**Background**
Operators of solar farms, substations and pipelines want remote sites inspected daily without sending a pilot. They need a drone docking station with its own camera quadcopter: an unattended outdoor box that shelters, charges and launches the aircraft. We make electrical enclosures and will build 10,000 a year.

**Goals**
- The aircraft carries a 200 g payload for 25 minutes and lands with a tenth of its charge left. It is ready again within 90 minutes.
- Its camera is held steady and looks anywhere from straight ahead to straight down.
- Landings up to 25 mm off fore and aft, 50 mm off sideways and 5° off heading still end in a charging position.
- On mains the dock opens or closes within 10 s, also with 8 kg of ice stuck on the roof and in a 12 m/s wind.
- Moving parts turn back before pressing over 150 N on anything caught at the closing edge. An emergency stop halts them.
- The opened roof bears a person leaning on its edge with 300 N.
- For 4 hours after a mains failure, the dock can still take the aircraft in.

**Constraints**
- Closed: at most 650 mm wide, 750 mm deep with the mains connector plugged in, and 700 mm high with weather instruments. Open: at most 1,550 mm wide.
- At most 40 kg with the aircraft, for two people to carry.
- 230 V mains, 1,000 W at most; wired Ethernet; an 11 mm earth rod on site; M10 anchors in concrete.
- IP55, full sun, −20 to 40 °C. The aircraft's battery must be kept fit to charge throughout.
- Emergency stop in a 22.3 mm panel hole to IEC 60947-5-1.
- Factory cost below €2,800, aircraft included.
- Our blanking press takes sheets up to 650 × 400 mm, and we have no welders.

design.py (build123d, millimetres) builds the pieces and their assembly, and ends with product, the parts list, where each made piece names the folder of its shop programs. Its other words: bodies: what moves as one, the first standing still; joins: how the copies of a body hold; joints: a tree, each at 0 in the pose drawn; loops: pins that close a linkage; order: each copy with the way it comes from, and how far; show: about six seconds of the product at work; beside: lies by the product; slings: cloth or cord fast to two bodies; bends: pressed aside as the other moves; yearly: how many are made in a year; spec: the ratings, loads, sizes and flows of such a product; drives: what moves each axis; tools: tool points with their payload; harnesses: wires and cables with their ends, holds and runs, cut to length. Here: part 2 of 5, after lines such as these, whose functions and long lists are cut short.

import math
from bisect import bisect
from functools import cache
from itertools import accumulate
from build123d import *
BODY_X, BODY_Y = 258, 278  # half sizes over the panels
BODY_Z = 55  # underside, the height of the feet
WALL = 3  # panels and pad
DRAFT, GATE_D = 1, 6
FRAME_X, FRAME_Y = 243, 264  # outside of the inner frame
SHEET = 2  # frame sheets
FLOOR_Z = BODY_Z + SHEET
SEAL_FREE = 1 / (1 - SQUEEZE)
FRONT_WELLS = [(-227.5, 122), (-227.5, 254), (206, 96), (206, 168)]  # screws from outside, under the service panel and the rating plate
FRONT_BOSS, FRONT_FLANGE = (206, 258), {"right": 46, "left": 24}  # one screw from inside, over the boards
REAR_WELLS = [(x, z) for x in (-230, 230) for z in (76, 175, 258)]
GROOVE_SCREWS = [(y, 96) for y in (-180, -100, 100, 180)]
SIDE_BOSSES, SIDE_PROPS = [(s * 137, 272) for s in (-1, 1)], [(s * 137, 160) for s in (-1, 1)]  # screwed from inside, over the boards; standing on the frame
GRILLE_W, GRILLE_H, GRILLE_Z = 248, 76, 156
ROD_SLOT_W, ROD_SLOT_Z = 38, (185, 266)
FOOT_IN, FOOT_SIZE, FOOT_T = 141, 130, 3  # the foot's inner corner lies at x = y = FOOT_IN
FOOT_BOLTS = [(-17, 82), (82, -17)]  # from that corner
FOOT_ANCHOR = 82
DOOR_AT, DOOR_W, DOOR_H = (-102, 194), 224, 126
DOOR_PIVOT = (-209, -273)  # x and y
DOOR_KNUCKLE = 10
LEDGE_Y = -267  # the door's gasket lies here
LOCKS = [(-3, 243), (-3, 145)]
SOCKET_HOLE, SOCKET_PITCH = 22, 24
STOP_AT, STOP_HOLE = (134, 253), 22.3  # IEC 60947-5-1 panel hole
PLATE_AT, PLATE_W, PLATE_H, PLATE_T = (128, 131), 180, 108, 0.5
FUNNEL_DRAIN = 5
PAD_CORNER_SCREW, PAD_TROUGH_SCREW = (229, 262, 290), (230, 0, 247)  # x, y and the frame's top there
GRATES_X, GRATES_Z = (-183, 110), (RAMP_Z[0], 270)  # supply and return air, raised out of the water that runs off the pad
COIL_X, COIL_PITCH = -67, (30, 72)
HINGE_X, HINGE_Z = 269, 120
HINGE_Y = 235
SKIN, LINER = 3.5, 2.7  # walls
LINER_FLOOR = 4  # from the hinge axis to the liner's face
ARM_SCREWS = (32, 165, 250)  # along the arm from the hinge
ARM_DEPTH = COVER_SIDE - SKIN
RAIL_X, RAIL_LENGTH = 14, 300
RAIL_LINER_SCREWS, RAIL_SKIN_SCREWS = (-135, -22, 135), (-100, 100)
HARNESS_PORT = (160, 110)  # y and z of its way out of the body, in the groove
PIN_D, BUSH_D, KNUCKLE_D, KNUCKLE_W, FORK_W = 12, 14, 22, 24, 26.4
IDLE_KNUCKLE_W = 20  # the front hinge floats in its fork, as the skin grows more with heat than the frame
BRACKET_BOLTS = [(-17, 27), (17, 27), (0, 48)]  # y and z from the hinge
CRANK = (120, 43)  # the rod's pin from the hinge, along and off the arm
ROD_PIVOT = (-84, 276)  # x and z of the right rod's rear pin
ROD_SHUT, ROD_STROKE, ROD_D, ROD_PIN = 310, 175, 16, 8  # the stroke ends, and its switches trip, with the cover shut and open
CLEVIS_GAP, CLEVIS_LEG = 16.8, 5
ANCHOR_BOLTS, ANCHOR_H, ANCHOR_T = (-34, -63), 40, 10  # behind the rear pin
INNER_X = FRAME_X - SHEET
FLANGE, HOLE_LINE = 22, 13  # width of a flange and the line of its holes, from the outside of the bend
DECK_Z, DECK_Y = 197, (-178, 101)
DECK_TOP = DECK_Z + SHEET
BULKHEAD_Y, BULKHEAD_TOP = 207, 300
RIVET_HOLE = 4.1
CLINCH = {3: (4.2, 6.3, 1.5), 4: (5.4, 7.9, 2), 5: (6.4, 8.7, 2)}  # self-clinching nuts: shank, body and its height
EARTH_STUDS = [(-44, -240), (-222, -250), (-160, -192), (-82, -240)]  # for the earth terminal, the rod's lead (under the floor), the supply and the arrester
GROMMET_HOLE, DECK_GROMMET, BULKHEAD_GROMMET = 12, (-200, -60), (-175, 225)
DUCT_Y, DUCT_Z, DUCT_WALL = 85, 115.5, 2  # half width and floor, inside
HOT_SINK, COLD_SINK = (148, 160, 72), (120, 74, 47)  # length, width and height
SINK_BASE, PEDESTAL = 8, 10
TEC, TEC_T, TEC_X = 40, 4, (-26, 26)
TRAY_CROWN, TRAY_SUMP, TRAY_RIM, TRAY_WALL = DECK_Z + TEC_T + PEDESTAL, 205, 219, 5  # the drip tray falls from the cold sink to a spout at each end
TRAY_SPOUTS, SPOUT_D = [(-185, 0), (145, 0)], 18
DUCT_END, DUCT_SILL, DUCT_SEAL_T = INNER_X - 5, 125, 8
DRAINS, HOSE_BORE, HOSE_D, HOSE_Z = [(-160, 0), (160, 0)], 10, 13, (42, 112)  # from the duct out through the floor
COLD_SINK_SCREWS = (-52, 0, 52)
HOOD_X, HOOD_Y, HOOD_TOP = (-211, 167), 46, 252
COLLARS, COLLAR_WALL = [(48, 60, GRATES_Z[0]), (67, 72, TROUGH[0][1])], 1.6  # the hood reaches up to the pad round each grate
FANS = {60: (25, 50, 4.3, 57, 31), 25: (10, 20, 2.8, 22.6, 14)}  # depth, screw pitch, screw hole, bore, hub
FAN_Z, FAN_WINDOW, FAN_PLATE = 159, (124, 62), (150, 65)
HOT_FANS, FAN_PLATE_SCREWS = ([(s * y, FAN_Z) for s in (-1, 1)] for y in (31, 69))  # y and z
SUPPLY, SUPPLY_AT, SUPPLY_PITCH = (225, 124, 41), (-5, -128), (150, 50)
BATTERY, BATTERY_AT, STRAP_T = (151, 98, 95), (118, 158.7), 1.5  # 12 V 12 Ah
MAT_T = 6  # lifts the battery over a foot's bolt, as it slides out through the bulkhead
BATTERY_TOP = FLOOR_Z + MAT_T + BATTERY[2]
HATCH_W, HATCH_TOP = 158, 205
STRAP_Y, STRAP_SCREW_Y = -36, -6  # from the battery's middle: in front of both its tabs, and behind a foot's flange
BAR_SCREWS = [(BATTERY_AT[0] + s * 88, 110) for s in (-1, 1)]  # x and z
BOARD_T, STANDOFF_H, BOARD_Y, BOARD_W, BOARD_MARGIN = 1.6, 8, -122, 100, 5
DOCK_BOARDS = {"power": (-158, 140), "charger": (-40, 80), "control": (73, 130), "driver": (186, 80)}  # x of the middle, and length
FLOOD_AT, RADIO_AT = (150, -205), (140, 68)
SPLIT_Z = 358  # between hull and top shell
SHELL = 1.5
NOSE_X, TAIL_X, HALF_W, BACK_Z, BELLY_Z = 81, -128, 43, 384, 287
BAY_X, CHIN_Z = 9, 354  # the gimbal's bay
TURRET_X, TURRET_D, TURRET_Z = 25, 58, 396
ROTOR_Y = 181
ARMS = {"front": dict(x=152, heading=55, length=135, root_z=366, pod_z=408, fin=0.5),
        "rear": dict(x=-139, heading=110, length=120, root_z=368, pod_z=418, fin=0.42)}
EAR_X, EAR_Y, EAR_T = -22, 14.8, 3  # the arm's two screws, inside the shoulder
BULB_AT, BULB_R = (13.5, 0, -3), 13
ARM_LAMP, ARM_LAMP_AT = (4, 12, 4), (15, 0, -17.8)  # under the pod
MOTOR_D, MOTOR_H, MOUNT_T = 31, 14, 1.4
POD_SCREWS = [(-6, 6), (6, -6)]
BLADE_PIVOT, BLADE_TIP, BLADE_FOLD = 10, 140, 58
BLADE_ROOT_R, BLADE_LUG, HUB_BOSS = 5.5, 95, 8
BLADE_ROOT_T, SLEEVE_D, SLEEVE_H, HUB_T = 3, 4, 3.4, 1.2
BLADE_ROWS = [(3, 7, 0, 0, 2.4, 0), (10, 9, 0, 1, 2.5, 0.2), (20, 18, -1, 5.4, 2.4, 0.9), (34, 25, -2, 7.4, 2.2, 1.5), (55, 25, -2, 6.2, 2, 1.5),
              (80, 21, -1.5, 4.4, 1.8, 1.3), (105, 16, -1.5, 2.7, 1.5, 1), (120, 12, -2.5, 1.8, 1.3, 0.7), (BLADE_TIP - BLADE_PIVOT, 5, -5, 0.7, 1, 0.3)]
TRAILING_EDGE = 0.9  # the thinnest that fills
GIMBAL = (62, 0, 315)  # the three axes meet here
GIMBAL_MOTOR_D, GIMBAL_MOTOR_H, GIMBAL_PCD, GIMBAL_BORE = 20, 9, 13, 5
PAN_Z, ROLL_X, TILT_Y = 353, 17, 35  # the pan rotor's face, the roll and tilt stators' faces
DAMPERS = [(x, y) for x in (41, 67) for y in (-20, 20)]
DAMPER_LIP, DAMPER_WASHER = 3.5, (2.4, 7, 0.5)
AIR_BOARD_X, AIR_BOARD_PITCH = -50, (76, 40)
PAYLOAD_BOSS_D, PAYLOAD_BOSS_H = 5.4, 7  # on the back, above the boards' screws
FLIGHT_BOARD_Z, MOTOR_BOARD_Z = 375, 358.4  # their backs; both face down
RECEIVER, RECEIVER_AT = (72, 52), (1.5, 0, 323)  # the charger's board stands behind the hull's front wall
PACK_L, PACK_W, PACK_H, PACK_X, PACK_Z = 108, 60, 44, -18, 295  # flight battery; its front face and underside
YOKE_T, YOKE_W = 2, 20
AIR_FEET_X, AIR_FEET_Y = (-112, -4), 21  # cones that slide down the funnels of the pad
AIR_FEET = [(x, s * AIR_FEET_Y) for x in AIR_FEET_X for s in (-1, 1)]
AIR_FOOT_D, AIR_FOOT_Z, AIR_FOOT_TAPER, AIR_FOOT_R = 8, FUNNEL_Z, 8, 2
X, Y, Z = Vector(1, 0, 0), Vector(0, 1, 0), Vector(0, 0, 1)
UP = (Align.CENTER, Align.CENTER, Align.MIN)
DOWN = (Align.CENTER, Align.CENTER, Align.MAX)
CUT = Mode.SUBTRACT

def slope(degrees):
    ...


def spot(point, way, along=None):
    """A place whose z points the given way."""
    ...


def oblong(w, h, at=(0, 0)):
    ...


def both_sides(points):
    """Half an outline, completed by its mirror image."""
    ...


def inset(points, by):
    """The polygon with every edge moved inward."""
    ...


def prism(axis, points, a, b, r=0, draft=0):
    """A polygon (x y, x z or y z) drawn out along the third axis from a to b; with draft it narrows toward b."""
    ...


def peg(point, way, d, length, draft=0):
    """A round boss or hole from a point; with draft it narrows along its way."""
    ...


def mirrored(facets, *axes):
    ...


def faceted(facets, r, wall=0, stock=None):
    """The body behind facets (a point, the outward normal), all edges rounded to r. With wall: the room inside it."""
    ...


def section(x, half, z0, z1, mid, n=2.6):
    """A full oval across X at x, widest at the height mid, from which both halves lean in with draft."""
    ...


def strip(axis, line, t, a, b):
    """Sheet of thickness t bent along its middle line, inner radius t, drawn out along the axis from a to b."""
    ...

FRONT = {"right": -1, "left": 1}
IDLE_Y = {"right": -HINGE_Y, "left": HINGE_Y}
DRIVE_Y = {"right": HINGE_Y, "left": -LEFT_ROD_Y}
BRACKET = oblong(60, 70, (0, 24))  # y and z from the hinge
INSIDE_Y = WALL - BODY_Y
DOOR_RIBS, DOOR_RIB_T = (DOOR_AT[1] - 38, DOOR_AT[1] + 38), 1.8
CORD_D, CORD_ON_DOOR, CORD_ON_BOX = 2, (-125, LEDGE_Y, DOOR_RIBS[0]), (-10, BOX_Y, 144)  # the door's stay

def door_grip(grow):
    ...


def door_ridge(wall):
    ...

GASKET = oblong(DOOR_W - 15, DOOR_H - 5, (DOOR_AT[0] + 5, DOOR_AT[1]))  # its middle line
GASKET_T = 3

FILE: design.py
def make_door():
    x, y = DOOR_PIVOT
    ends = [DOOR_AT[1] - DOOR_H / 2, DOOR_AT[1] + DOOR_H / 2 - DOOR_KNUCKLE]
    with BuildPart() as door:
        add(prism("y", oblong(DOOR_W, DOOR_H, DOOR_AT), -BODY_Y, INSIDE_Y, 2))
        add(prism("z", [(x - 6, y), (x - 4.4, INSIDE_Y), (x - 0.5, -BODY_Y), (x - 6, -BODY_Y)], 100, 300), mode=CUT)  # clears the recess as it swings
        add([prism("z", [(x - 3.5, INSIDE_Y), (x + 3.5, INSIDE_Y), (x + 3.3, y + 1.5), (x + 1.5, y + 3.2), (x - 1.5, y + 3.2), (x - 3.3, y + 1.5)], z, z + DOOR_KNUCKLE) for z in ends])
        add(prism("y", inset(GASKET, -0.9), INSIDE_Y, LEDGE_Y - GASKET_T / SEAL_FREE, 6, DRAFT) - prism("y", inset(GASKET, 0.9), INSIDE_Y, LEDGE_Y, 4.2, -DRAFT))  # presses the gasket
        add([door_grip(2.5), door_ridge(0), *[prism("y", oblong(170, DOOR_RIB_T, (DOOR_AT[0] - 3, z)), INSIDE_Y, INSIDE_Y + 13, draft=0.6) for z in DOOR_RIBS]])
        add(peg(Z * 2 + CORD_ON_DOOR, -Z, CORD_D + 0.3, 4), mode=CUT)
        add([door_grip(0), door_ridge(WALL)], mode=CUT)
        add([peg((u, -BODY_Y, v), Y, 10.2, WALL) for u, v in LOCKS], mode=CUT)
        add([peg((x, y, z), Z, 3, DOOR_KNUCKLE) for z in ends], mode=CUT)
    return door.part


def make_door_gasket():
    with BuildPart() as gasket:
        add(prism("z", inset(GASKET, -2.2), 0, GASKET_T, 6))
        add(prism("z", inset(GASKET, 2.2), 0, GASKET_T, 4), mode=CUT)
    return gasket.part


def make_rating_plate():
    with BuildPart() as plate:
        with BuildSketch():
            RectangleRounded(PLATE_W, PLATE_H, 4)
            with GridLocations(PLATE_W - 10, PLATE_H - 10, 2, 2):
                Circle(1.5, mode=CUT)
        extrude(amount=PLATE_T)
    return plate.part


GUARD_T, GUARD_H = 2, 25
GUARD = both_sides([(12, -36), (24, -28), (24, 28), (12, 36)])


def guard_gap():
    return prism("x", both_sides([(17, GUARD_T + 3), (24, 11), (27, GUARD_H - 5), (33, GUARD_H + 2), (33, 70)]), -60, 60, 3)


def make_stop_guard():
    """Two hoods keep the button from being knocked, and leave its sides free for the hand that releases it."""
    with BuildPart() as guard:
        add(prism("z", GUARD, 0, GUARD_H, 16, 2))
        add([prism("z", inset(GUARD, 4), GUARD_T, 40, 12, -DRAFT), guard_gap()], mode=CUT)
        Hole(STOP_HOLE / 2)
    return guard.part


CAP_DROP, CAP_SHEET, SOCKET_BORE = 54, 1.5, 20


@cache
def make_port_cap():
    """Gasket, strap and dust cap of a socket, in one. The cap's tapered spigot plugs the socket's bore."""
    with BuildPart() as cap:
        with BuildSketch():
            RectangleRounded(33, 35, 4)
            with Locations((0, -CAP_DROP / 2)):
                Rectangle(5, CAP_DROP)
            Circle(SOCKET_HOLE / 2, mode=CUT)
            with GridLocations(SOCKET_PITCH, SOCKET_PITCH, 2, 2):
                Circle(1.6, mode=CUT)
        extrude(amount=CAP_SHEET)
        add([peg((0, -CAP_DROP, 0), Z, 27, 3, 3), peg((0, -CAP_DROP, 3), Z, SOCKET_BORE + 0.5, 7, 4)])
        add(peg((0, -CAP_DROP, 10), -Z, SOCKET_BORE - 4.5, 7.5, 2), mode=CUT)
    return cap.part


# ---------------------------------------------------------------- Frame
SIDES = {"right": 1, "left": -1}
FLANGE_X = INNER_X - SHEET / 2  # middle of the flanges that lie against the side frames
FOOT_PLACES = [Rot(0, 0, 90 * k) * Pos(FOOT_IN, FOOT_IN, 0) for k in range(4)]
FLOOR_BOLTS = [tuple((place * Pos(*p)).position)[:2] for place in FOOT_PLACES for p in FOOT_BOLTS]
FLOOR_RIVETS = [(x, BULKHEAD_Y - SHEET / 2 + HOLE_LINE) for x in (-85, -33, 19)]
SUPPLY_SCREWS = oblong(*SUPPLY_PITCH, SUPPLY_AT)
WEEP_HOLE, WEEPS = 9, oblong(120, 500)  # each takes a drain plug
STRAP_SCREW_X = BATTERY[0] / 2 + 12
STRAP_SCREWS = [(BATTERY_AT[0] + s * STRAP_SCREW_X, BATTERY_AT[1] + STRAP_SCREW_Y) for s in (-1, 1)]
DUCT_RIVETS = [(x, s * (DUCT_Y + 8)) for x in (-190, -70, 70, 190) for s in (-1, 1)]
HOT_SINK_SCREWS = oblong(136, 120)
HOOD_SCREWS = [(-150, -HOOD_Y - 8), (-150, HOOD_Y + 8), (HOOD_X[1] + 8, 0)]
RADIO_SCREWS = [(RADIO_AT[0] + u, RADIO_AT[1]) for u in (-50, 50)]
BOARD_SCREWS = [p for x, length in DOCK_BOARDS.values() for p in oblong(length - 2 * BOARD_MARGIN, BOARD_W - 2 * BOARD_MARGIN, (x, BOARD_Y))]
DECK_TIES = {"battery rear": (-120, 80, 0), "battery end": (-223, 0, 90), "left rod": (206, 70, 90), "right rod": (224, 70, 90), "radio": (196, -20, 90)}  # x, y and heading


def frame_rivets(hand):
    """y and z, in the product, where floor, deck and bulkhead are riveted to a side frame."""
    bulkhead = BULKHEAD_Y + SIDES[hand] * (SHEET / 2 - HOLE_LINE)
    return {"floor": [(y, BODY_Z + HOLE_LINE) for y in (-190, -65, 65, 190)], "deck": [(y, DECK_Z + HOLE_LINE) for y in (-160, -40, 80)],
            "bulkhead": [(bulkhead, z) for z in (130, 200, 265)]}


def rivet_holes(kind):
    return [peg((s * FRAME_X, y, z), X * -s, RIVET_HOLE, 2 * SHEET) for hand, s in SIDES.items() for y, z in frame_rivets(hand)[kind]]


def round_holes(*patterns):
    """A sketch of round holes from pairs of diameter and places."""
    return Sketch([Pos(*p) * Face(Wire.make_circle(d / 2)) for d, places in patterns for p in places])


def make_floor():
    middle = BODY_Z + SHEET / 2
    with BuildPart() as floor:
        add(strip("y", both_sides([(FLANGE_X, BODY_Z + FLANGE), (FLANGE_X, middle)]), SHEET, -228, 228))
        add(prism("z", oblong(2 * INNER_X - 12, 2 * (BODY_Y - WALL) - 1), BODY_Z, FLOOR_Z, 3))
        with BuildSketch(Plane.XY.offset(BODY_Z)):
            add(round_holes((9, FLOOR_BOLTS), (RIVET_HOLE, FLOOR_RIVETS), (4.5, SUPPLY_SCREWS), (CLINCH[4][0], STRAP_SCREWS), (6, EARTH_STUDS), (HOSE_D, DRAINS), (WEEP_HOLE, WEEPS)))
        extrude(amount=SHEET, mode=CUT)
        add(rivet_holes("floor"), mode=CUT)
    return floor.part


def side_frame(hand):
    """Built on the right, like the covers."""
    s, x, y = SIDES[hand], FRAME_X - SHEET / 2, FRAME_Y - SHEET / 2
    (corner_x, corner_y, corner_z), (trough_x, _, trough_z) = PAD_CORNER_SCREW, PAD_TROUGH_SCREW
    web = [(258, BODY_Z), (258, 274), (272, 274), (272, corner_z - 6), (124, corner_z - 6), (49, trough_z - 6)]
    ledge = lambda z, a, b: strip("y", [(x, z - 12), (x, z - SHEET / 2), (FRAME_X - FLANGE - 2, z - SHEET / 2)], SHEET, a, b)
    with BuildPart() as frame:
        add(prism("x", both_sides(web), INNER_X, FRAME_X))
        add([strip("z", [(FRAME_X - (FRONT_FLANGE[hand] if k == FRONT[hand] else FLANGE), k * y), (x, k * y), (x, k * 240)], SHEET, FLOOR_Z + 5, 270) for k in (-1, 1)])
        add([ledge(corner_z, 244, 272), ledge(corner_z, -272, -244), ledge(trough_z, -15, 15)])
        with BuildSketch(Plane.YZ.offset(INNER_X)):
            bolts = [(at + u, HINGE_Z + v) for at in (IDLE_Y[hand], DRIVE_Y[hand]) for u, v in BRACKET_BOLTS]
            add(round_holes((RIVET_HOLE, [(s * u, v) for row in frame_rivets(hand).values() for u, v in row]), (4.5, SIDE_BOSSES), (CLINCH[4][0], GROOVE_SCREWS), (CLINCH[5][0], bolts),
                            (22, [(FRONT[hand] * HARNESS_PORT[0], HARNESS_PORT[1])])))
            with Locations((DRIVE_Y[hand], sum(ROD_SLOT_Z) / 2 - 2)):
                RectangleRounded(ROD_SLOT_W, ROD_SLOT_Z[1] - ROD_SLOT_Z[0] - 2, 4)
            if hand == "right":  # the cooler's air comes in here
                with Locations((0, GRILLE_Z)):
                    RectangleRounded(2 * DUCT_Y - 8, GRILLE_H, 6)
            else:
                add(round_holes((CLINCH[4][0], FAN_PLATE_SCREWS)))
                with Locations((0, FAN_Z)):
                    RectangleRounded(*FAN_WINDOW, 4)
        extrude(amount=SHEET, mode=CUT)
        add([peg((s * u, s * k * FRAME_Y, z), Y * -s * k, CLINCH[4][0], SHEET) for k, wells in ((-1, FRONT_WELLS), (1, REAR_WELLS)) for u, z in wells if s * u > 0], mode=CUT)
        if hand == "right":
            add(peg((FRONT_BOSS[0], -FRAME_Y, FRONT_BOSS[1]), Y, 4, SHEET), mode=CUT)
        add([peg(at, -Z, CLINCH[4][0], SHEET) for at in ((corner_x, -corner_y, corner_z), (corner_x, corner_y, corner_z), (trough_x, 0, trough_z))], mode=CUT)
    return frame.part


def hot_fan_screws():
    return [p for at in HOT_FANS for p in oblong(FANS[60][1], FANS[60][1], at)[::2]]


def make_fan_plate():
    """Carries both outside fans, and comes out with them through the grille's window."""
    with BuildPart() as plate:
        add(prism("z", oblong(*FAN_PLATE, (0, FAN_Z)), 0, SHEET, 4))
        with BuildSketch():
            add(round_holes((FANS[60][3], HOT_FANS), (5.3, hot_fan_screws()), (4.5, FAN_PLATE_SCREWS)))
        extrude(amount=SHEET, mode=CUT)
    return plate.part


def make_right_frame():
    return side_frame("right")


def make_left_frame():
    return side_frame("left")


def anchor_bolts():
    """x and z on the bulkhead, the right rod's first."""
    return [(s * (ROD_PIVOT[0] + u), ROD_PIVOT[1]) for s in SIDES.values() for u in ANCHOR_BOLTS]


def make_bulkhead():
    """Cross wall between the two push rods, which takes the thrust of both."""
    y, leg = BULKHEAD_Y, FLANGE - SHEET / 2
    with BuildPart() as bulkhead:
        add(strip("z", [(FLANGE_X, y - leg), (FLANGE_X, y), (-FLANGE_X, y), (-FLANGE_X, y + leg)], SHEET, 82, 280))
        add(strip("x", [(y + leg, FLOOR_Z + SHEET / 2), (y, FLOOR_Z + SHEET / 2), (y, 100)], SHEET, -100, 32))
        add(strip("x", [(y + leg, BULKHEAD_TOP - SHEET / 2), (y, BULKHEAD_TOP - SHEET / 2), (y, 260)], SHEET, -190, 190))
        with BuildSketch(Plane.XZ.offset(-y)):
            add(round_holes((CLINCH[5][0], anchor_bolts()), (GROMMET_HOLE, [BULKHEAD_GROMMET]), (CLINCH[4][0], BAR_SCREWS)))
            with Locations((BATTERY_AT[0], 0)):
                RectangleRounded(HATCH_W, 2 * HATCH_TOP, 8)  # for the backup battery
        extrude(amount=SHEET / 2, both=True, mode=CUT)
        add(rivet_holes("bulkhead") + [peg((*p, FLOOR_Z), Z, RIVET_HOLE, SHEET) for p in FLOOR_RIVETS], mode=CUT)
    return bulkhead.part


def make_deck():
    middle, top = DECK_Z + SHEET / 2, DECK_Z + FLANGE
    with BuildPart() as deck:
        add(strip("y", [(-FLANGE_X, top), (-FLANGE_X, middle), (FLANGE_X, middle), (FLANGE_X, top)], SHEET, *DECK_Y))
        with BuildSketch(Plane.XY.offset(DECK_Z)):
            RectangleRounded(COLD_SINK[0] + 6, TEC + 16, 3)
            add(round_holes((RIVET_HOLE, DUCT_RIVETS), (4.5, HOT_SINK_SCREWS), (CLINCH[4][0], HOOD_SCREWS + RADIO_SCREWS), (CLINCH[3][0], BOARD_SCREWS), (GROMMET_HOLE, [DECK_GROMMET])))
            add(round_holes((SPOUT_D, TRAY_SPOUTS)))
            with Locations(*[Pos(x, y) * Rot(0, 0, heading) for x, y, heading in DECK_TIES.values()]), GridLocations(0, 7, 1, 2):
                SlotOverall(7, 3)  # a bar for each cable tie
        extrude(amount=SHEET, mode=CUT)
        add(rivet_holes("deck"), mode=CUT)
    return deck.part


@cache
def make_foot():
    wall = [(20, FOOT_T / 2), (FOOT_T / 2, FOOT_T / 2), (FOOT_T / 2, BODY_Z - FOOT_T / 2), (-30, BODY_Z - FOOT_T / 2)]
    near, far, bevel = 3 * FOOT_T, FOOT_SIZE, 30
    with BuildPart() as foot:
        add(prism("z", [(near, near), (far, near), (far, far - bevel), (far - bevel, far), (near, far)], 0, FOOT_T, 2))
        add([strip(axis, wall, FOOT_T, near + 4, far - 5) for axis in "xy"])
        with BuildSketch():
            with Locations((FOOT_ANCHOR, FOOT_ANCHOR)):
                SlotOverall(26, 12, rotation=45)  # M10 anchor
        extrude(amount=FOOT_T, mode=CUT)
        add([peg((*p, BODY_Z), -Z, 9, FOOT_T) for p in FOOT_BOLTS], mode=CUT)
    return foot.part


def make_battery_strap():
    """The battery slides in under it from the back, against its front tab."""
    x, top = (BATTERY[0] + STRAP_T) / 2 + 0.3, BATTERY_TOP - FLOOR_Z + STRAP_T / 2
    y = (BATTERY[1] + STRAP_T) / 2 + 0.3
    with BuildPart() as strap:
        add(strip("x", [(-y, top - 14), (-y, top), (STRAP_Y, top)], STRAP_T, -14, 14))
        add(strip("y", both_sides([(STRAP_SCREW_X + 8, STRAP_T / 2), (x, STRAP_T / 2), (x, top)]), STRAP_T, STRAP_Y - 9, STRAP_Y + 9))
        add([prism("z", oblong(12, STRAP_SCREW_Y - STRAP_Y + 12, (s * STRAP_SCREW_X, (STRAP_Y + STRAP_SCREW_Y) / 2)), 0, STRAP_T, 3) for s in (-1, 1)])
        with Locations((0, STRAP_SCREW_Y)), GridLocations(2 * STRAP_SCREW_X, 0, 2, 1):
            Hole(4.5 / 2)
    return strap.part


def make_battery_bar():
    with BuildPart() as bar:
        with BuildSketch():
            pitch = math.dist(*BAR_SCREWS)
            RectangleRounded(pitch + 16, 30, 4)
            with GridLocations(pitch, 0, 2, 1):
                Circle(4.5 / 2, mode=CUT)
        extrude(amount=STRAP_T)
    return bar.part


def make_battery_mat():
    with BuildPart() as mat:
        add(prism("z", oblong(BATTERY[0] - 4, BATTERY[1]), 0, MAT_T, 3))
    return mat.part


# ---------------------------------------------------------------- Hinges and push rods
HINGES = [(hand, y) for hand in SIDES for y in (IDLE_Y[hand], DRIVE_Y[hand])]
BRACKET_FACE, BRACKET_EAR = BODY_X - 1 - HINGE_X, 6
HINGE_GRIP = FORK_W + 2 * BRACKET_EAR
CLEVIS_GRIP = CLEVIS_GAP + 2 * CLEVIS_LEG + 0.4
E_CLIPS = {10: (20, 1.2), 7: (14, 0.9)}  # DIN 6799: outside and thickness by groove


def lug(root_a, root_b, centre, r):
    """A face in the xz plane that runs from a root line into a round end."""
    with BuildSketch(Plane.XZ) as face:
        touch = []
        for root, turn in ((root_a, 1), (root_b, -1)):
            back = Vector(root) - Vector(centre)
            touch.append(Vector(centre) + back.normalized().rotate(Axis.Z, turn * math.degrees(math.acos(r / back.length))) * r)
        Polygon(root_a, *touch, root_b, align=None)
        with Locations(centre):
            Circle(r)
    return face.sketch.face()


@cache
def make_hinge_bracket(machined=True):
    back = FRAME_X - HINGE_X
    with BuildPart() as bracket:
        add(prism("x", BRACKET, back, BRACKET_FACE, 3, 1.5))
        with BuildPart(mode=CUT):  # cored from behind
            add(prism("x", inset(BRACKET, 3), back, BRACKET_FACE - 4, 2, 3))
            add([peg((back, *p), X, 10.5, 12, -3) for p in BRACKET_BOLTS], mode=CUT)
        ear = Solid.extrude(Pos(0, -30, 0) * lug((BRACKET_FACE, -10.4), (BRACKET_FACE, 17), (0, 0), 10), Y * 60)
        add([ear & prism("x", oblong(BRACKET_EAR, 60, (s * (FORK_W + BRACKET_EAR) / 2, 0)), BRACKET_FACE, 12, draft=DRAFT) for s in (-1, 1)])
        add([peg((back, *p), X, 6.6, BRACKET_FACE - back, 2) for p in BRACKET_BOLTS], mode=CUT)
        if machined:
            add(peg((0, -30, 0), Y, PIN_D, 60), mode=CUT)
    return bracket.part


ARM_W, ARM_BOSS_Z = KNUCKLE_W - 2, -3


def cover_arm(crank, machined):
    """A channel that lies between skin and liner."""
    end, (at, high) = ARM_SCREWS[-1] + 14, CRANK
    width = KNUCKLE_W if crank else IDLE_KNUCKLE_W
    neck = [(7, ARM_W / 2)] if crank else [(7, width / 2 - 1), (11.5, width / 2 - 1), (15, ARM_W / 2)]
    half = [*neck, *([(at - 42, ARM_W / 2), (at - 24, 15), (at + 24, 15), (at + 42, ARM_W / 2)] if crank else []), (end, ARM_W / 2)]
    with BuildPart() as arm:
        add(prism("z", half + [(x, -y) for x, y in reversed(half)], 0, -ARM_DEPTH, 2, 1.5))
        add(peg((0, -width / 2, 0), Y, KNUCKLE_D, width))
        with BuildPart(mode=CUT):
            add(prism("z", oblong(end - 17, ARM_W - 7, ((end + 10) / 2, 0)), 0, 3 - ARM_DEPTH, 2, 3))
            add([peg((x, 0, ARM_BOSS_Z), -Z, 8.4, 8, -3) for x in ARM_SCREWS], mode=CUT)
        if crank:
            ear = Solid.extrude(Pos(0, -30, 0) * lug((at + 19, 0), (at - 19, 0), CRANK, 9), Y * 60)
            add([ear & prism("z", oblong(60, CLEVIS_LEG + 2 * high * slope(0.8), (at, s * (CLEVIS_GAP + CLEVIS_LEG) / 2)), 0, high + 12, draft=0.8) for s in (-1, 1)])
        if machined:
            add([peg((0, -20, 0), Y, BUSH_D, 40), *[peg((x, 0, 0), -Z, 4, ARM_DEPTH) for x in ARM_SCREWS]], mode=CUT)
            add([peg((0, s * width / 2, 0), Y * -s, BUSH_D + 0.8, 0.5, 45) for s in (-1, 1)], mode=CUT)
            if crank:
                add(peg((at, -20, high), Y, ROD_PIN, 40), mode=CUT)
        else:
            add([peg((0, s * width / 2, 0), Y * -s, BUSH_D - 0.8, width / 2, 2) for s in (-1, 1)], mode=CUT)
            add([peg((x, 0, ARM_BOSS_Z), -Z, 3.1, 8, 2) for x in ARM_SCREWS], mode=CUT)
    return arm.part


@cache
def make_hinge_arm(machined=True):
    return cover_arm(False, machined)


@cache
def make_drive_arm(machined=True):
    return cover_arm(True, machined)


PIN_PLAY, PIN_HEAD, PIN_TIP = 0.05, 2, 3
PINS = {"hinge": (PIN_D, HINGE_GRIP, 10), "rod": (ROD_PIN, CLEVIS_GRIP, 7)}  # diameter, grip and groove


def headed_pin(d, grip, groove):
    """The head bears at z = 0, and the shank runs down to a groove for an E-clip."""
    width = E_CLIPS[groove][1] + 0.05
    with BuildPart() as pin:
        Cylinder(d / 2 + 2, PIN_HEAD, align=UP)
        Cylinder((d - PIN_PLAY) / 2, grip + width + PIN_TIP, align=DOWN)
        chamfer(pin.edges().group_by(Axis.Z)[0], 0.8)
        with Locations((0, 0, -grip)):
            Cylinder(d, width, align=DOWN, mode=CUT)
            Cylinder(groove / 2, width, align=DOWN)
    return pin.part


@cache
def make_hinge_pin():
    return headed_pin(*PINS["hinge"])


@cache
def make_rod_pin():
    return headed_pin(*PINS["rod"])


ANCHOR_BASE = BULKHEAD_Y + SHEET / 2 - HINGE_Y


def anchor_section():
    """A fork on a long foot, about the rod's rear pin; it bears someone who leans on the open cover."""
    inner, outer, top, heel = CLEVIS_GAP / 2, CLEVIS_GAP / 2 + CLEVIS_LEG, ANCHOR_BASE + ANCHOR_T, ANCHOR_BOLTS[-1] - 8
    return [(heel, ANCHOR_BASE), (9, ANCHOR_BASE), (9, top - 2), (-12, top - 2), (-12, -outer), (9, -outer), (9, -inner), (-12, -inner),
            (-12, inner), (9, inner), (9, outer), (-19, outer), (-26, top), (heel, top)]


@cache
def make_rod_anchor():
    with BuildPart() as anchor:
        add(prism("z", anchor_section(), -ANCHOR_H / 2, ANCHOR_H / 2, 0.8))
        add([peg((0, -CLEVIS_GRIP / 2, 0), Y, ROD_PIN, CLEVIS_GRIP), *[peg((x, ANCHOR_BASE, 0), Y, 5.5, ANCHOR_T) for x in ANCHOR_BOLTS]], mode=CUT)
    return anchor.part


RAIL_W, RAIL_H, RAIL_WALL = 14, ARM_DEPTH + LINER_FLOOR - LINER, 4.2


def rail_section():
    return oblong(RAIL_W, RAIL_H), oblong(RAIL_W - 5, RAIL_H - 2 * RAIL_WALL)


@cache
def make_edge_rail():
    """Stiffens the cover's lower edge, and ties skin and liner together there."""
    with BuildPart() as rail:
        for corners, mode in zip(rail_section(), (Mode.ADD, CUT)):
            add(prism("y", corners, -RAIL_LENGTH / 2, RAIL_LENGTH / 2, 1), mode=mode)
        add([peg((0, y, 0), Z, 4, RAIL_H) for y in RAIL_LINER_SCREWS] + [peg((0, y, 0), -Z, 4, RAIL_H) for y in RAIL_SKIN_SCREWS], mode=CUT)
    return rail.part


EYE_AT, EYE_D, EYE_W = (4, 2), 16, 7  # as high as the closed cover leaves room for


@cache
def make_cable_eye():
    x, z = EYE_AT
    with BuildPart() as eye:
        add([peg((x, -EYE_W / 2, z), Y, EYE_D, EYE_W, DRAFT), prism("y", oblong(4, 8, (x, 5 - ARM_DEPTH)), -EYE_W / 2, EYE_W / 2, draft=DRAFT),
             prism("y", oblong(20, 2.4, (x, 1.2 - ARM_DEPTH)), -EYE_W / 2, EYE_W / 2, draft=0.6)])
        add(peg((x, -EYE_W / 2, z), Y, EYE_D - 5, EYE_W, DRAFT), mode=CUT)
    return eye.part


# ---------------------------------------------------------------- Cooler and charger
def duct_room(wall):
    """The inside of the duct between its sills; wall moves it outward."""
    return prism("z", oblong(2 * (DUCT_END - DUCT_WALL + wall), 2 * (DUCT_Y + wall)), DECK_Z, DUCT_Z - wall, 1.5 + wall, 0.6)


def duct_mouths():
    return prism("z", oblong(2 * INNER_X + 80, 2 * DUCT_Y - 6), DECK_Z, DUCT_SILL, draft=DRAFT)


def make_duct():
    """A trough under the deck, which leads outside air over the hot sink. Its sills keep rain and dew in, for the two drains."""
    under = DUCT_Z - DUCT_WALL
    with BuildPart() as duct:
        add([duct_room(DUCT_WALL), prism("z", oblong(2 * DUCT_END - 8, 2 * DUCT_Y + 30), DECK_Z, DECK_Z - DUCT_WALL)])
        add([peg((*p, under), -Z, HOSE_BORE + 0.4, 12, DRAFT) for p in DRAINS])
        add([duct_room(0), duct_mouths(), *[peg((*p, DUCT_Z), -Z, HOSE_BORE - 2.6, 14, DRAFT) for p in DRAINS]], mode=CUT)
        add([peg((*p, DECK_Z), -Z, RIVET_HOLE, DUCT_WALL) for p in DUCT_RIVETS], mode=CUT)
    return duct.part


@cache
def make_duct_seal():
    """Between the duct's end and the side frame, round the air window."""
    with BuildPart() as seal:
        add(prism("z", both_sides([(DUCT_Y + 9, DUCT_Z - 11), (DUCT_Y + 9, DECK_Z), (DUCT_Y - 4, DECK_Z), (DUCT_Y - 4, GRILLE_Z - GRILLE_H / 2)]), 0, DUCT_SEAL_T, 1))
    return seal.part


def fins(count, pitch, base, top, root, tip, aisle=0):
    """Outline of tapered fins, from right to left; aisle widens the middle gap."""
    middles = [pitch * ((count - 1) / 2 - k) + math.copysign(aisle / 2, count - 1 - 2 * k) for k in range(count)]
    return [p for y in middles for p in ((y + root / 2, base), (y + tip / 2, top), (y - tip / 2, top), (y - root / 2, base))]


def hot_sink_section():
    _, width, height = HOT_SINK
    return [(-width / 2, 0), (width / 2, 0), *fins(22, 7.5, -SINK_BASE, -height, 2.5, 1.5)]


def cold_sink_section():
    _, width, height = COLD_SINK
    return [(-width / 2, PEDESTAL), (-TEC / 2, PEDESTAL), (-TEC / 2, 0), (TEC / 2, 0), (TEC / 2, PEDESTAL), (width / 2, PEDESTAL), *fins(12, 6.1, PEDESTAL + 4, height, 2.1, 1.4, 4)]


def make_hot_sink():
    with BuildPart() as sink:
        add(prism("x", hot_sink_section(), -HOT_SINK[0] / 2, HOT_SINK[0] / 2))
        add([peg((*p, 0), -Z, 4, SINK_BASE) for p in HOT_SINK_SCREWS] + [peg((x, 0, 0), -Z, 3, SINK_BASE) for x in COLD_SINK_SCREWS], mode=CUT)
    return sink.part


def make_cold_sink():
    with BuildPart() as sink:
        add(prism("x", cold_sink_section(), -COLD_SINK[0] / 2, COLD_SINK[0] / 2))
        add([peg((x, 0, 0), Z, 3.4, PEDESTAL + 4) for x in COLD_SINK_SCREWS], mode=CUT)
    return sink.part


HOOD_PLAN = oblong(HOOD_X[1] - HOOD_X[0], 2 * HOOD_Y, (sum(HOOD_X) / 2, 0))
POCKET_Y, LEAD_WAY = -29.5, (72, 6.5)  # the dry pocket beside the modules, and the way of their leads under the tray
SENSOR_X = 80  # the leads of the cold fan and the cabin's sensor leave the hood here
SENSOR_AT, SENSOR_HOLE = (SENSOR_X - 10, -20), 4


def lead_way():
    return prism("z", oblong(LEAD_WAY[0], 30, (0, 5 - HOOD_Y)), DECK_TOP, DECK_TOP + LEAD_WAY[1], draft=5)


def tray_pocket():
    x = COLD_SINK[0] / 2
    return prism("z", both_sides([(x, POCKET_Y), (x, TEC / 2)]), TRAY_CROWN, DECK_TOP, draft=-2)


def make_drip_tray():
    """The hood's floor, of closed-cell foam: it keeps the deck's warmth out of the cold air, and leads rain and dew away from the modules."""
    x, (left, right) = COLD_SINK[0] / 2, [p[0] for p in TRAY_SPOUTS]
    fall = [(-260, TRAY_SUMP + 3), (left, TRAY_SUMP), (-x - 4, TRAY_CROWN), (x + 4, TRAY_CROWN), (right, TRAY_SUMP), (260, TRAY_SUMP + 4), (260, 260), (-260, 260)]
    with BuildPart() as tray:
        add(prism("z", inset(HOOD_PLAN, DUCT_WALL), DECK_TOP, TRAY_RIM, 6, DRAFT))
        add(prism("z", inset(HOOD_PLAN, DUCT_WALL + TRAY_WALL + 0.4), TRAY_RIM, DECK_TOP, 3, 2) & prism("y", fall, -60, 60), mode=CUT)
        add([peg((*p, DECK_TOP), -Z, SPOUT_D - 0.2, 7, 2) for p in TRAY_SPOUTS])
        add([peg((*p, TRAY_CROWN), -Z, 8, 19, 2) for p in TRAY_SPOUTS], mode=CUT)
        add([tray_pocket(), lead_way()], mode=CUT)
    return tray.part


def hood_notches():
    """Leads pass under the drip tray, or over its rim."""
    return [lead_way(), prism("z", oblong(12, 12, (SENSOR_X, -HOOD_Y)), DECK_TOP, TRAY_RIM + 5, draft=3)]


def hood_collars(wall):
    """Their outsides; with wall, the room in them."""
    roots = (HOOD_TOP - DUCT_WALL, HOOD_TOP)
    return [prism("z", inset(oblong(w, h, (x, 0)), wall), z - WALL - 0.3, root, 3 - wall, -DRAFT) for x, (w, h, z), root in zip(GRATES_X, COLLARS, roots)]


def make_cold_hood():
    """Leads the cabin's air from one grate of the pad over the cold sink to the other."""
    with BuildPart() as hood:
        add([prism("z", HOOD_PLAN, DECK_TOP, HOOD_TOP, 8, DRAFT), *hood_collars(0)])
        add([prism("z", oblong(19, 19, p), DECK_TOP, DECK_TOP + 2.5, 1) - peg((*p, DECK_TOP), Z, 4.5, 3) for p in HOOD_SCREWS])
        add([prism("z", inset(HOOD_PLAN, DUCT_WALL), DECK_TOP, HOOD_TOP - DUCT_WALL, 6, DRAFT), *hood_collars(COLLAR_WALL)], mode=CUT)
        with BuildSketch(Plane.XY.offset(HOOD_TOP)):
            add(round_holes((FANS[60][3], [(GRATES_X[1], 0)]), (5.3, cold_fan_screws()), (SENSOR_HOLE, [SENSOR_AT]), (FUNNEL_DRAIN + 4.4, [(x, 0) for x in AIR_FEET_X])))
        extrude(amount=-DUCT_WALL, mode=CUT)
        add(hood_notches(), mode=CUT)
    return hood.part


def cold_fan_screws():
    return oblong(FANS[60][1], FANS[60][1], (GRATES_X[1], 0))[::2]


def make_coil_tray():
    with BuildPart() as tray:
        with BuildSketch():
            RectangleRounded(COIL_PITCH[0] + 20, COIL_PITCH[1] + 14, 6)
            with GridLocations(*COIL_PITCH, 2, 2):
                Circle(4 / 2, mode=CUT)
        extrude(amount=SHEET)
    return tray.part


# ---------------------------------------------------------------- Boards
def bare_board(length, width, hole, *patterns):
    with BuildPart() as board:
        with BuildSketch():
            RectangleRounded(length, width, 3)
            if hole:
                with GridLocations(length - 2 * BOARD_MARGIN, width - 2 * BOARD_MARGIN, 2, 2):
                    Circle(hole / 2, mode=CUT)
            for d, places in patterns:
                with Locations(*places):
                    Circle(d / 2, mode=CUT)
        extrude(amount=BOARD_T)
    return board.part


BOARDS = {**{name: (length, BOARD_W, 3.2) for name, (_, length) in DOCK_BOARDS.items()},
          **{name: (AIR_BOARD_PITCH[0] + 2 * BOARD_MARGIN, AIR_BOARD_PITCH[1] + 2 * BOARD_MARGIN, 2.4) for name in ("flight", "motor")}, "receiver": (*RECEIVER, 0)}


def make_power_board():
    return bare_board(*BOARDS["power"])


def make_charger_board():
    return bare_board(*BOARDS["charger"])


NETWORK_JACK = (2, -31)  # its pin 1
PACK_PADS, PICKUP_PADS = [(4, -2), (9.4, -2)], [(-30, -20), (-24.6, -20)]


def make_control_board():
    return bare_board(*BOARDS["control"], (3.25, [(NETWORK_JACK[0] + u, NETWORK_JACK[1] - 6.35) for u in (-1.27, 10.16)]))  # pegs of the RJ45 jack

def make_driver_board():
    return bare_board(*BOARDS["driver"])


def make_flight_board():
    return bare_board(*BOARDS["flight"])


def make_motor_board():
    return bare_board(*BOARDS["motor"])


def make_receiver_board():
    return bare_board(*BOARDS["receiver"], (1.75, PACK_PADS + PICKUP_PADS))


# ---------------------------------------------------------------- Aircraft
# The four arms in turn: station, side, and the way in which the two folded blades point.
ROTORS = [("front", -1, 157), ("front", 1, 212), ("rear", 1, -32), ("rear", -1, 28)]


def arm_place(station, s):
    """An arm's own frame: x runs outward from its seam, z is the product's."""
    arm = ARMS[station]
    return Pos(arm["x"], s * ROTOR_Y, 0) * Rot(0, 0, s * arm["heading"]) * Pos(-arm["length"], 0, 0)


def pod_place(station, s):
    return Pos(ARMS[station]["x"], s * ROTOR_Y, ARMS[station]["pod_z"])


def ear_points(outer):
    """Each arm has one screw of its own, and one that also holds the hull."""
    side = lambda station, s: s * (1 if station == "front" else -1) * (1 if outer else -1)
    return [tuple((arm_place(station, s) * Pos(EAR_X, side(station, s) * EAR_Y, 0)).position)[:2] for station, s, _ in ROTORS]


def shoulder(station, s, wall):
    z = ARMS[station]["root_z"]
    rows = [(-52, 25, z - 24, z + 8), (-34, 22.5, z - 22, z + 10.5), (-17, 18.5, z - 19.5, z + 12.5), (0, 12, z - 15.5, z + 15.5)]
    ends = {-52: wall, 0: wall / 15}
    return arm_place(station, s) * Solid.make_loft([section(x + ends.get(x, 0), half - wall, low + wall, high - wall, SPLIT_Z) for x, half, low, high in rows])


def fuselage_sides(way, lean, nose):
    """The plan at the split, leaning inward above (1) or below (-1) it."""
    tilt = way * slope(lean)
    return mirrored([((0, HALF_W, SPLIT_Z), (0, 1, tilt)), ((NOSE_X, 0, SPLIT_Z), (1, 0, way * slope(nose))), ((TAIL_X, 0, SPLIT_Z), (-1, 0, tilt)),
                     ((45, HALF_W, SPLIT_Z), (0.12, 1, tilt)), ((0, 0, SPLIT_Z - way * 30), (0, 0, -way))], 1)


@cache
def top_body(wall):
    facets = fuselage_sides(1, 8, 10) + mirrored([((0, 0, BACK_Z), (0, 0, 1)), ((45, 0, BACK_Z), (0.2, 0, 1)), ((-95, 0, BACK_Z), (-0.25, 0, 1)), ((0, 28, BACK_Z), (0, 0.6, 1))], 1)
    with BuildPart() as turret:
        add(peg((TURRET_X, 0, SPLIT_Z + 8), Z, TURRET_D + 2 - 2 * wall, TURRET_Z - SPLIT_Z - 8 - wall, 2))
        fillet(turret.edges().group_by(Axis.Z)[-1], 3 - wall)
    with BuildPart() as body:
        add([faceted(facets, 11, wall), turret.part])
        add([shoulder(station, s, wall) for station, s, _ in ROTORS])
        split(bisect_by=Plane.XY.offset(SPLIT_Z + 0.05 - wall), keep=Keep.TOP)
    return body.part


def nose_slots(reach=0):
    """Eleven slots, whose bars stand back in a rounded frame."""
    z, front = SPLIT_Z + 6.4, NOSE_X + 1 + reach
    frame = prism("x", oblong(58, 10.6, (0, z)), NOSE_X - 9, front, 3) - Pos(-0.4, 0, 0) * top_body(0)
    return [frame, *[prism("x", oblong(3.2, 9 if abs(k) < 5 else 7.6, (5 * k, z)), NOSE_X - 9, front, 1.2) for k in range(-5, 6)]]


def tail_slots(reach=0):
    """The fan's air leaves here."""
    return [prism("x", oblong(3.4, 8, (5.4 * k, SPLIT_Z + 6.2)), TAIL_X + 9, TAIL_X - 1 - reach, 1.2) for k in range(-4, 5)]


AIR_BOARD_SCREWS = oblong(*AIR_BOARD_PITCH, (AIR_BOARD_X, 0))
AIR_FAN_X, AIR_FAN_Z = 22, 370
BEACON_X, BEACON_Z, PORT_COVER_X = 63, 376, -52
SHELL_PIPS = [(-8, s * 30, BACK_Z - 3) for s in (-1, 1)]


def make_top_shell():
    bosses = [(p, SPLIT_Z + EAR_T) for p in ear_points(True) + ear_points(False)] + [(p, FLIGHT_BOARD_Z) for p in AIR_BOARD_SCREWS] + \
             [(p, PAN_Z + GIMBAL_MOTOR_H + GIMBAL_PLATE_T + DAMPER_LIP) for p in DAMPERS]
    with BuildPart() as shell:
        add([top_body(0), *[peg(at, Z, 5.6, 3, 20) for at in SHELL_PIPS]])
        add([peg((*p, BACK_Z - 1), Z, PAYLOAD_BOSS_D, PAYLOAD_BOSS_H + 1, DRAFT) for p in AIR_BOARD_SCREWS])
        with BuildPart(mode=CUT):
            add(top_body(SHELL))
            add([peg((*p, z), Z, 4.4, 30, -0.6) for p, z in bosses], mode=CUT)
            add([prism("z", oblong(10, 1, (AIR_FAN_X + 5, s * 13.3)), AIR_FAN_Z, TURRET_Z, draft=-0.6) for s in (-1, 1)], mode=CUT)  # ribs hold the fan
        add([peg((*p, z), Z, 1.8, 7.4, 0.6) for p, z in bosses], mode=CUT)
        add(nose_slots() + tail_slots(), mode=CUT)
        add(peg((BEACON_X, 0, 374), Z, 7, 12), mode=CUT)
        add([peg((*p, BACK_Z + PAYLOAD_BOSS_H), -Z, 1.8, PAYLOAD_BOSS_H, 0.6) for p in AIR_BOARD_SCREWS], mode=CUT)
    return shell.part


def air_foot(wall):
    with BuildPart() as foot:
        add(peg((0, 0, wall), Z, AIR_FOOT_D - 1.75 * wall, BELLY_Z - AIR_FOOT_Z + 6, -AIR_FOOT_TAPER))
        fillet(foot.edges().group_by(Axis.Z)[0], AIR_FOOT_R - wall)
    return foot.part


@cache
def hull_body(wall):
    facets = fuselage_sides(-1, 3, 3) + [((0, 0, BELLY_Z), (0, 0, -1))]
    bay = [(BAY_X - 3, 270), (BAY_X, CHIN_Z), (140, CHIN_Z), (140, 270)]
    with BuildPart() as body:
        add(faceted(facets, 11, wall))
        add(prism("y", inset(bay, -wall), -70, 70, 2 + wall), mode=CUT)
        clear = prism("x", inset(both_sides([(52, 330), (37, CHIN_Z + 0.3)]), -wall), BAY_X + 6, 120)
        add([shoulder(station, s, wall) - clear for station, s, _ in ROTORS])
        add([Pos(*p, AIR_FOOT_Z) * air_foot(wall) for p in AIR_FEET])
        add([peg((*p, SPLIT_Z - SHELL + wall), -Z, 4.8 + 1.6 * wall, 25, -DRAFT) for p in ear_points(True)], mode=CUT)  # screw wells
        split(bisect_by=Plane.XY.offset(SPLIT_Z - 0.05 + wall), keep=Keep.BOTTOM)
    return body.part


def pack_window(reach=0):
    return prism("x", oblong(PACK_W + 0.6, PACK_H + 0.3, (0, PACK_Z + PACK_H / 2 + 0.15)), BAY_RIBS[-1] + 2, TAIL_X - 1 - reach, 5.3)


PACK_SOCKET_SCREWS = [(-12, -12), (-12, 12)]
EYES_X, EYES_Y = -2, 9  # downward cameras
BAY_RIBS, BAY_TOP = (-96, -34), 344  # two frames lead the battery to its socket, and hold it all round
RANGER_FACE, RANGER_BODY = (17, 8, 1), (12, 5, 3)
RANGERS = [*[spot((-3, s * (HALF_W - 9 * slope(3)), SPLIT_Z - 9), (0, s, -slope(3)), X) for s in (-1, 1)],
           spot((BAY_X - 3 * 10 / 84, -25, CHIN_Z - 10), (84, 0, -3), Y),
           spot((TAIL_X + 9 * slope(3), 0, SPLIT_Z - 9), (-1, 0, -slope(3)), Y)]
RANGER_WAYS = (-Y, Y, X, -X)


def ranger_windows(reach=0):
    return [spot(place.position, out, out.cross(Z)) * prism("z", inset(oblong(*RANGER_BODY[:2]), -0.2), -SHELL - 0.5, 0.5 + reach, 1) for place, out in zip(RANGERS, RANGER_WAYS)]


def bay_rib(x):
    """Its shoulders slope down to the walls, and the leads pass over them."""
    shape = both_sides([(HALF_W, BELLY_Z), (HALF_W, 300), (PACK_W / 2 + 4, 303), (PACK_W / 2 + 3, BAY_TOP - 6), (PACK_W / 2 - 3, BAY_TOP)])
    return prism("z", oblong(0.9, 100, (x, 0)), BAY_TOP, BELLY_Z, draft=-0.55) & prism("x", shape, x - 3, x + 3)


def board_guides():
    x, _, z = RECEIVER_AT
    edge, foot = RECEIVER[0] / 2, z - RECEIVER[1] / 2
    cheeks = [prism("z", oblong(1, 8, (u, s * (edge + 2.8))), z, BELLY_Z, draft=-0.55) for u in (x + 0.85, x - BOARD_T - 0.85) for s in (-1, 1)]
    return cheeks + [prism("z", oblong(3, 1, (x - BOARD_T / 2, s * (edge - 0.6))), foot, BELLY_Z, draft=-DRAFT) for s in (-1, 1)]


def make_hull():
    floor = BELLY_Z + SHELL
    with BuildPart() as hull:
        add(hull_body(0))
        add(hull_body(SHELL), mode=CUT)
        walls = faceted(fuselage_sides(-1, 3, 3) + [((0, 0, BELLY_Z), (0, 0, -1))], 11, SHELL / 2)
        add([rib & walls for rib in [*map(bay_rib, BAY_RIBS), *board_guides()]])
        add([peg((x, y, PACK_Z), -Z, 4.4, PACK_Z - floor + 0.5, -DRAFT) for x, y in PACK_SOCKET_SCREWS])
        add([peg((x, y, PACK_Z), -Z, 1.8, 6.5, 0.6) for x, y in PACK_SOCKET_SCREWS], mode=CUT)
        add([pack_window(), *ranger_windows(), *[peg((EYES_X, s * EYES_Y, BELLY_Z), Z, 6, SHELL) for s in (-1, 1)]], mode=CUT)
        add(peg((GIMBAL[0], 0, CHIN_Z), Z, GIMBAL_MOTOR_D + 3, SHELL), mode=CUT)
        add([peg((*p, SPLIT_Z), -Z, 2.4, SHELL) for p in ear_points(True)], mode=CUT)
    return hull.part


POD_PLAN = [(0, 27), (30, 25), (75, 17.5), (120, 17.5), (150, 17.5), (180, 17.5)]  # bearing from ahead, and reach: round behind, a bulb ahead


POD_DEPTH, POD_WAIST = 17, 4  # the pod is widest POD_WAIST under its rim


@cache
def pod_bowl(wall):
    ways = [(Vector(1, 0, slope(-1 if wall else 2)).rotate(Axis.Z, bearing), reach) for bearing, reach in POD_PLAN]
    sides = [((way.X * reach, way.Y * reach, -POD_WAIST), tuple(way)) for way, reach in ways]
    return faceted(mirrored(sides, 1) + [((0, 0, -POD_DEPTH), (0, 0, -1)), ((0, 0, 20), (0, 0, 1))], POD_DEPTH - POD_WAIST, wall)


def pod_part(wall, z, keep):
    return pod_bowl(wall).split(Plane.XY.offset(z), keep)


def arm_rows(station):
    """x, half width, underside, top and widest line of an arm."""
    length, root, pod = (ARMS[station][k] for k in ("length", "root_z", "pod_z"))
    neck, waist = length - 28, pod - POD_WAIST
    top = lambda x: root + 15.5 + (pod - 2.5 - root - 15.5) * x / neck
    low = lambda x: root - 15.5 + (pod - 24 - root + 15.5) * x / neck
    rows = [(x, 12 - 2 * x / neck, low(x), top(x), SPLIT_Z + (waist - 2 - SPLIT_Z) * x / neck) for x in (0, neck / 4, neck / 2, 3 * neck / 4, neck)]
    return rows + [(length - 17, 9.9, pod - 19.5, pod - 0.9, waist), (length - 5, 9.7, pod - 14.5, pod - 0.6, waist)]


def arm_hollow(station, wall):
    """The room inside an arm, from the open end of its spigot into the pod."""
    root, rows = ARMS[station]["root_z"], arm_rows(station)
    grow = lambda x, half, low, high, mid: section(x, half - wall, low + wall, high - wall, mid)
    rows = [(EAR_X - 4, 10.9, root - 18.4, root + 8, SPLIT_Z), (1, 10.2, root - 13.5, root + 13.9, SPLIT_Z), *rows[1:]]
    return Solid.make_loft([grow(*row) for row in rows], ruled=True)


def arm_parting(station):
    """x and z of the widest line, along which an arm and its lid are bonded."""
    return [(-80, SPLIT_Z), *[(row[0], row[4]) for row in arm_rows(station)[:-1]]]


def lid_room(station):
    line = arm_parting(station)
    x, z = line[-1]
    return prism("y", [*line, (x + 4.5, z), (x + 3, z + 30), (-80, z + 30)], -60, 60)


def pod_in_arm(station, s):
    return arm_place(station, s).inverse() * pod_place(station, s)


@cache
def arm(station):
    """The left arm of a station with its lid; the right one is its mirror image."""
    rows, root, pod = arm_rows(station), ARMS[station]["root_z"], pod_in_arm(station, 1)
    fin_x, _, _, fin_z, _ = [a + (b - a) * ARMS[station]["fin"] for a, b in zip(rows[0], rows[4])]
    with BuildPart() as room:
        add(pod_part(SHELL, 1, Keep.BOTTOM))
        add([peg((x, y, 0), -Z, 6.6, 18, -DRAFT) for x, y in POD_SCREWS], mode=CUT)
    with BuildPart() as piece:
        add([Solid.make_loft([section(*row) for row in rows]), pod * pod_part(0, 0, Keep.BOTTOM)])
        add([Solid.make_loft([section(EAR_X - 3, 10.9, root - 18.4, root + 8.2, SPLIT_Z), section(0, 10.2, root - 13.7, root + 13.7, SPLIT_Z)], ruled=True),  # spigot
             prism("z", oblong(5.4, 2 * EAR_Y + 6, (EAR_X, 0)), SPLIT_Z + 0.2, SPLIT_Z + EAR_T, 2.5),
             prism("z", oblong(36, 4.4, (fin_x + 4, 0)), fin_z - 5, fin_z + 14, draft=3) & prism("y", [(fin_x - 12, fin_z - 6), (fin_x + 20, fin_z + 1), (fin_x + 14, fin_z + 12), (fin_x + 2, fin_z + 11)], -5, 5, 3)])  # fin
        add([pod * room.part, arm_hollow(station, SHELL) - [pod * peg((x, y, 0), -Z, 6.4, 18, -DRAFT) for x, y in POD_SCREWS]], mode=CUT)
        add([pod * (peg((x, y, -2), -Z, 4.4, 18, -DRAFT) + peg((x, y, 1), -Z, 2.4, 4)) for x, y in POD_SCREWS] +
            [peg((EAR_X, s * EAR_Y, SPLIT_Z), Z, 2.4, EAR_T) for s in (-1, 1)], mode=CUT)
        add(pod * Pos(ARM_LAMP_AT) * prism("z", inset(oblong(*ARM_LAMP[:2]), -0.05), -1, ARM_LAMP[2], 1.95), mode=CUT)
    return piece.part


def arm_shell(station, s, lid):
    with BuildPart() as shell:
        add(arm(station))
        add(lid_room(station), mode=Mode.INTERSECT if lid else CUT)
        if s < 0:
            mirror(about=Plane.XZ, mode=Mode.REPLACE)
    return shell.part


def make_front_right_arm():
    return arm_shell("front", -1, lid=False)


def make_front_right_lid():
    return arm_shell("front", -1, lid=True)


def make_front_left_arm():
    return arm_shell("front", 1, lid=False)


def make_front_left_lid():
    return arm_shell("front", 1, lid=True)


def make_rear_left_arm():
    return arm_shell("rear", 1, lid=False)


def make_rear_left_lid():
    return arm_shell("rear", 1, lid=True)


def make_rear_right_arm():
    return arm_shell("rear", -1, lid=False)


def make_rear_right_lid():
    return arm_shell("rear", -1, lid=True)


def camber_line(c, chord, middle, rise, camber):
    """y and z of a blade's mean line, from its trailing (c = -1) to its leading edge (1)."""
    return middle + c * chord / 2, c * rise / 2 + camber * (0.5 - c * c)


def blade_section(x, chord, middle, rise, thick, camber, hand):
    """A cambered aerofoil, thickest a third of the chord behind its round nose."""
    points = []
    for c, s in [(math.cos(a), round(math.sin(a), 9)) for a in (k * math.pi / 8 for k in range(16))]:
        y, z = camber_line(c, chord, middle, rise, camber)
        half = (math.copysign(TRAILING_EDGE, s) + (thick - TRAILING_EDGE) * s * (0.9 + 0.45 * c)) / 2 if s else 0
        points.append(Vector(x, hand * y, z + half))
    return Wire([Edge.make_spline(points[4:] + points[:4], periodic=True, parameters=list(range(17)))])


def blade(hand):
    with BuildPart() as piece:
        add(Solid.make_loft([blade_section(*row, hand) for row in BLADE_ROWS]))
        Cylinder(BLADE_ROOT_R, BLADE_ROOT_T)
        with PolarLocations(BLADE_ROOT_R, 2, BLADE_LUG, 2 * (360 - 2 * BLADE_LUG)):
            Cylinder(BLADE_ROOT_R - HUB_BOSS / 2, BLADE_ROOT_T)  # lugs end the folding at the motor's boss
        Hole((SLEEVE_D + 0.2) / 2)
    return piece.part


@cache
def make_blade_ccw():
    return blade(1)


@cache
def make_blade_cw():
    return blade(-1)


def lamp_dome(wall):
    """Half a ball, cut back round the motor."""
    ball = Pos(BULB_AT) * Rot(0, 0, 180) * Solid.make_sphere(BULB_R - wall)
    return ball.split(Plane.XY, Keep.TOP) - peg((0, 0, -1), Z, MOTOR_D + 1.4 + 2 * wall, 14, -2)


@cache
def make_motor_mount():
    """Lid of a pod, with the dome that fairs it in ahead of the motor."""
    rim = pod_part(0, 0, Keep.BOTTOM).faces().sort_by(Axis.Z)[-1]
    with BuildPart() as mount:
        add([Solid.extrude(rim, Z * MOUNT_T), lamp_dome(0)])
        add(lamp_dome(1.3), mode=CUT)
        add([peg((0, 0, 0), Z, 8, MOUNT_T), *[peg((*p, 0), Z, 2.4, MOUNT_T) for p in MOTOR_HOLES]], mode=CUT)
    return mount.part


MOTOR_HOLES = oblong(12, 12)


@cache
def make_hub_plate():
    with BuildPart() as plate:
        with BuildSketch():
            SlotCenterToCenter(2 * BLADE_PIVOT, 10)
            with GridLocations(2 * BLADE_PIVOT, 0, 2, 1):
                Circle(2.2 / 2, mode=CUT)
        extrude(amount=HUB_T)
    return plate.part


SLEEVE_BORE = 2.2


@cache
def make_blade_sleeve():
    with BuildPart() as sleeve:
        Cylinder(SLEEVE_D / 2, SLEEVE_H, align=UP)
        chamfer(sleeve.edges().group_by(Axis.Z)[-1], 0.2)
        Hole(SLEEVE_BORE / 2)
    return sleeve.part


PORT_COVER = (38, 30, 1)


def make_port_cover():
    with BuildPart() as cover:
        add(prism("z", oblong(*PORT_COVER[:2]), 0, PORT_COVER[2], 4))
    return cover.part


AIR_SINK = (56, 26, 6.5)


def air_sink_section():
    _, width, height = AIR_SINK
    return [(-width / 2, 0), (width / 2, 0), *fins(7, 4.1, 1.5, height, 1.4, 1.1)]


def make_air_sink():
    with BuildPart() as sink:
        add(prism("x", air_sink_section(), -AIR_SINK[0] / 2, AIR_SINK[0] / 2))
    return sink.part


# ---------------------------------------------------------------- Gimbal, about the point where its axes meet
PAN_FACE, ROLL_FACE = PAN_Z - GIMBAL[2], ROLL_X - GIMBAL[0]
YOKE_BACK = ROLL_FACE + GIMBAL_MOTOR_H
GIMBAL_PLATE_T, DAMPER_HOLE, WIRE_HOLE = 1.5, 5, 5
WIRE_PASS = 18  # the wires change sides this far from a motor's axis
TILT_BEARING = (3, 7, 3)  # 683: bore, outside and width
GLUE_GAP = 0.05  # for retaining compound


def motor_face(place, depth, bore=WIRE_HOLE):
    """Two screw holes along the x of a place, and the way for the wires between them."""
    return [place * peg((u, 0, 0), Z, d, depth) for u, d in ((-GIMBAL_PCD / 2, 1.8), (0, bore), (GIMBAL_PCD / 2, 1.8)) if d]


def make_gimbal_plate():
    holes = [(x - GIMBAL[0], y) for x, y in DAMPERS]
    with BuildPart() as plate:
        add(prism("z", inset([holes[k] for k in (0, 2, 3, 1)], -5.2), 0, GIMBAL_PLATE_T, 4))
        add(prism("z", oblong(22, 20), 0, GIMBAL_PLATE_T, 4))
        add(motor_face(Location(), GIMBAL_PLATE_T) + [peg((*p, 0), Z, DAMPER_HOLE, GIMBAL_PLATE_T) for p in holes], mode=CUT)
    return plate.part


def make_yaw_arm():
    x, z = ROLL_FACE - YOKE_T / 2, PAN_FACE - YOKE_T / 2
    with BuildPart() as piece:
        add(strip("y", [(12, z), (x, z), (x, -12)], YOKE_T, -YOKE_W / 2, YOKE_W / 2))
        fillet(piece.edges().filter_by(Axis.Z).group_by(Axis.X)[-1] + piece.edges().filter_by(Axis.X).group_by(Axis.Z)[0], 7)
        add(motor_face(spot((0, 0, PAN_FACE), -Z, X), YOKE_T) + motor_face(spot((ROLL_FACE, 0, 0), -X, Z), YOKE_T), mode=CUT)
        add(peg((ROLL_FACE, 0, WIRE_PASS), -X, WIRE_HOLE, YOKE_T), mode=CUT)
    return piece.part


def make_yoke():
    x, y = YOKE_BACK + YOKE_T / 2, TILT_Y + YOKE_T / 2
    with BuildPart() as yoke:
        add(strip("z", [(12, -y), (x, -y), (x, y), (12, y)], YOKE_T, -12, 12))
        fillet(yoke.edges().filter_by(Axis.Y).group_by(Axis.X)[-1], 9)
        add(motor_face(spot((YOKE_BACK, 0, 0), X, Z), YOKE_T) + motor_face(spot((0, TILT_Y, 0), Y, X), YOKE_T), mode=CUT)
        add([peg((0, -TILT_Y, 0), -Y, TILT_BEARING[1] + GLUE_GAP, YOKE_T), peg((-WIRE_PASS, TILT_Y, 0), Y, WIRE_HOLE, YOKE_T)], mode=CUT)
    return yoke.part


CAMERA_WINDOW = (37, 28)
CAMERA_HUB = 5  # the tilt pin's seat
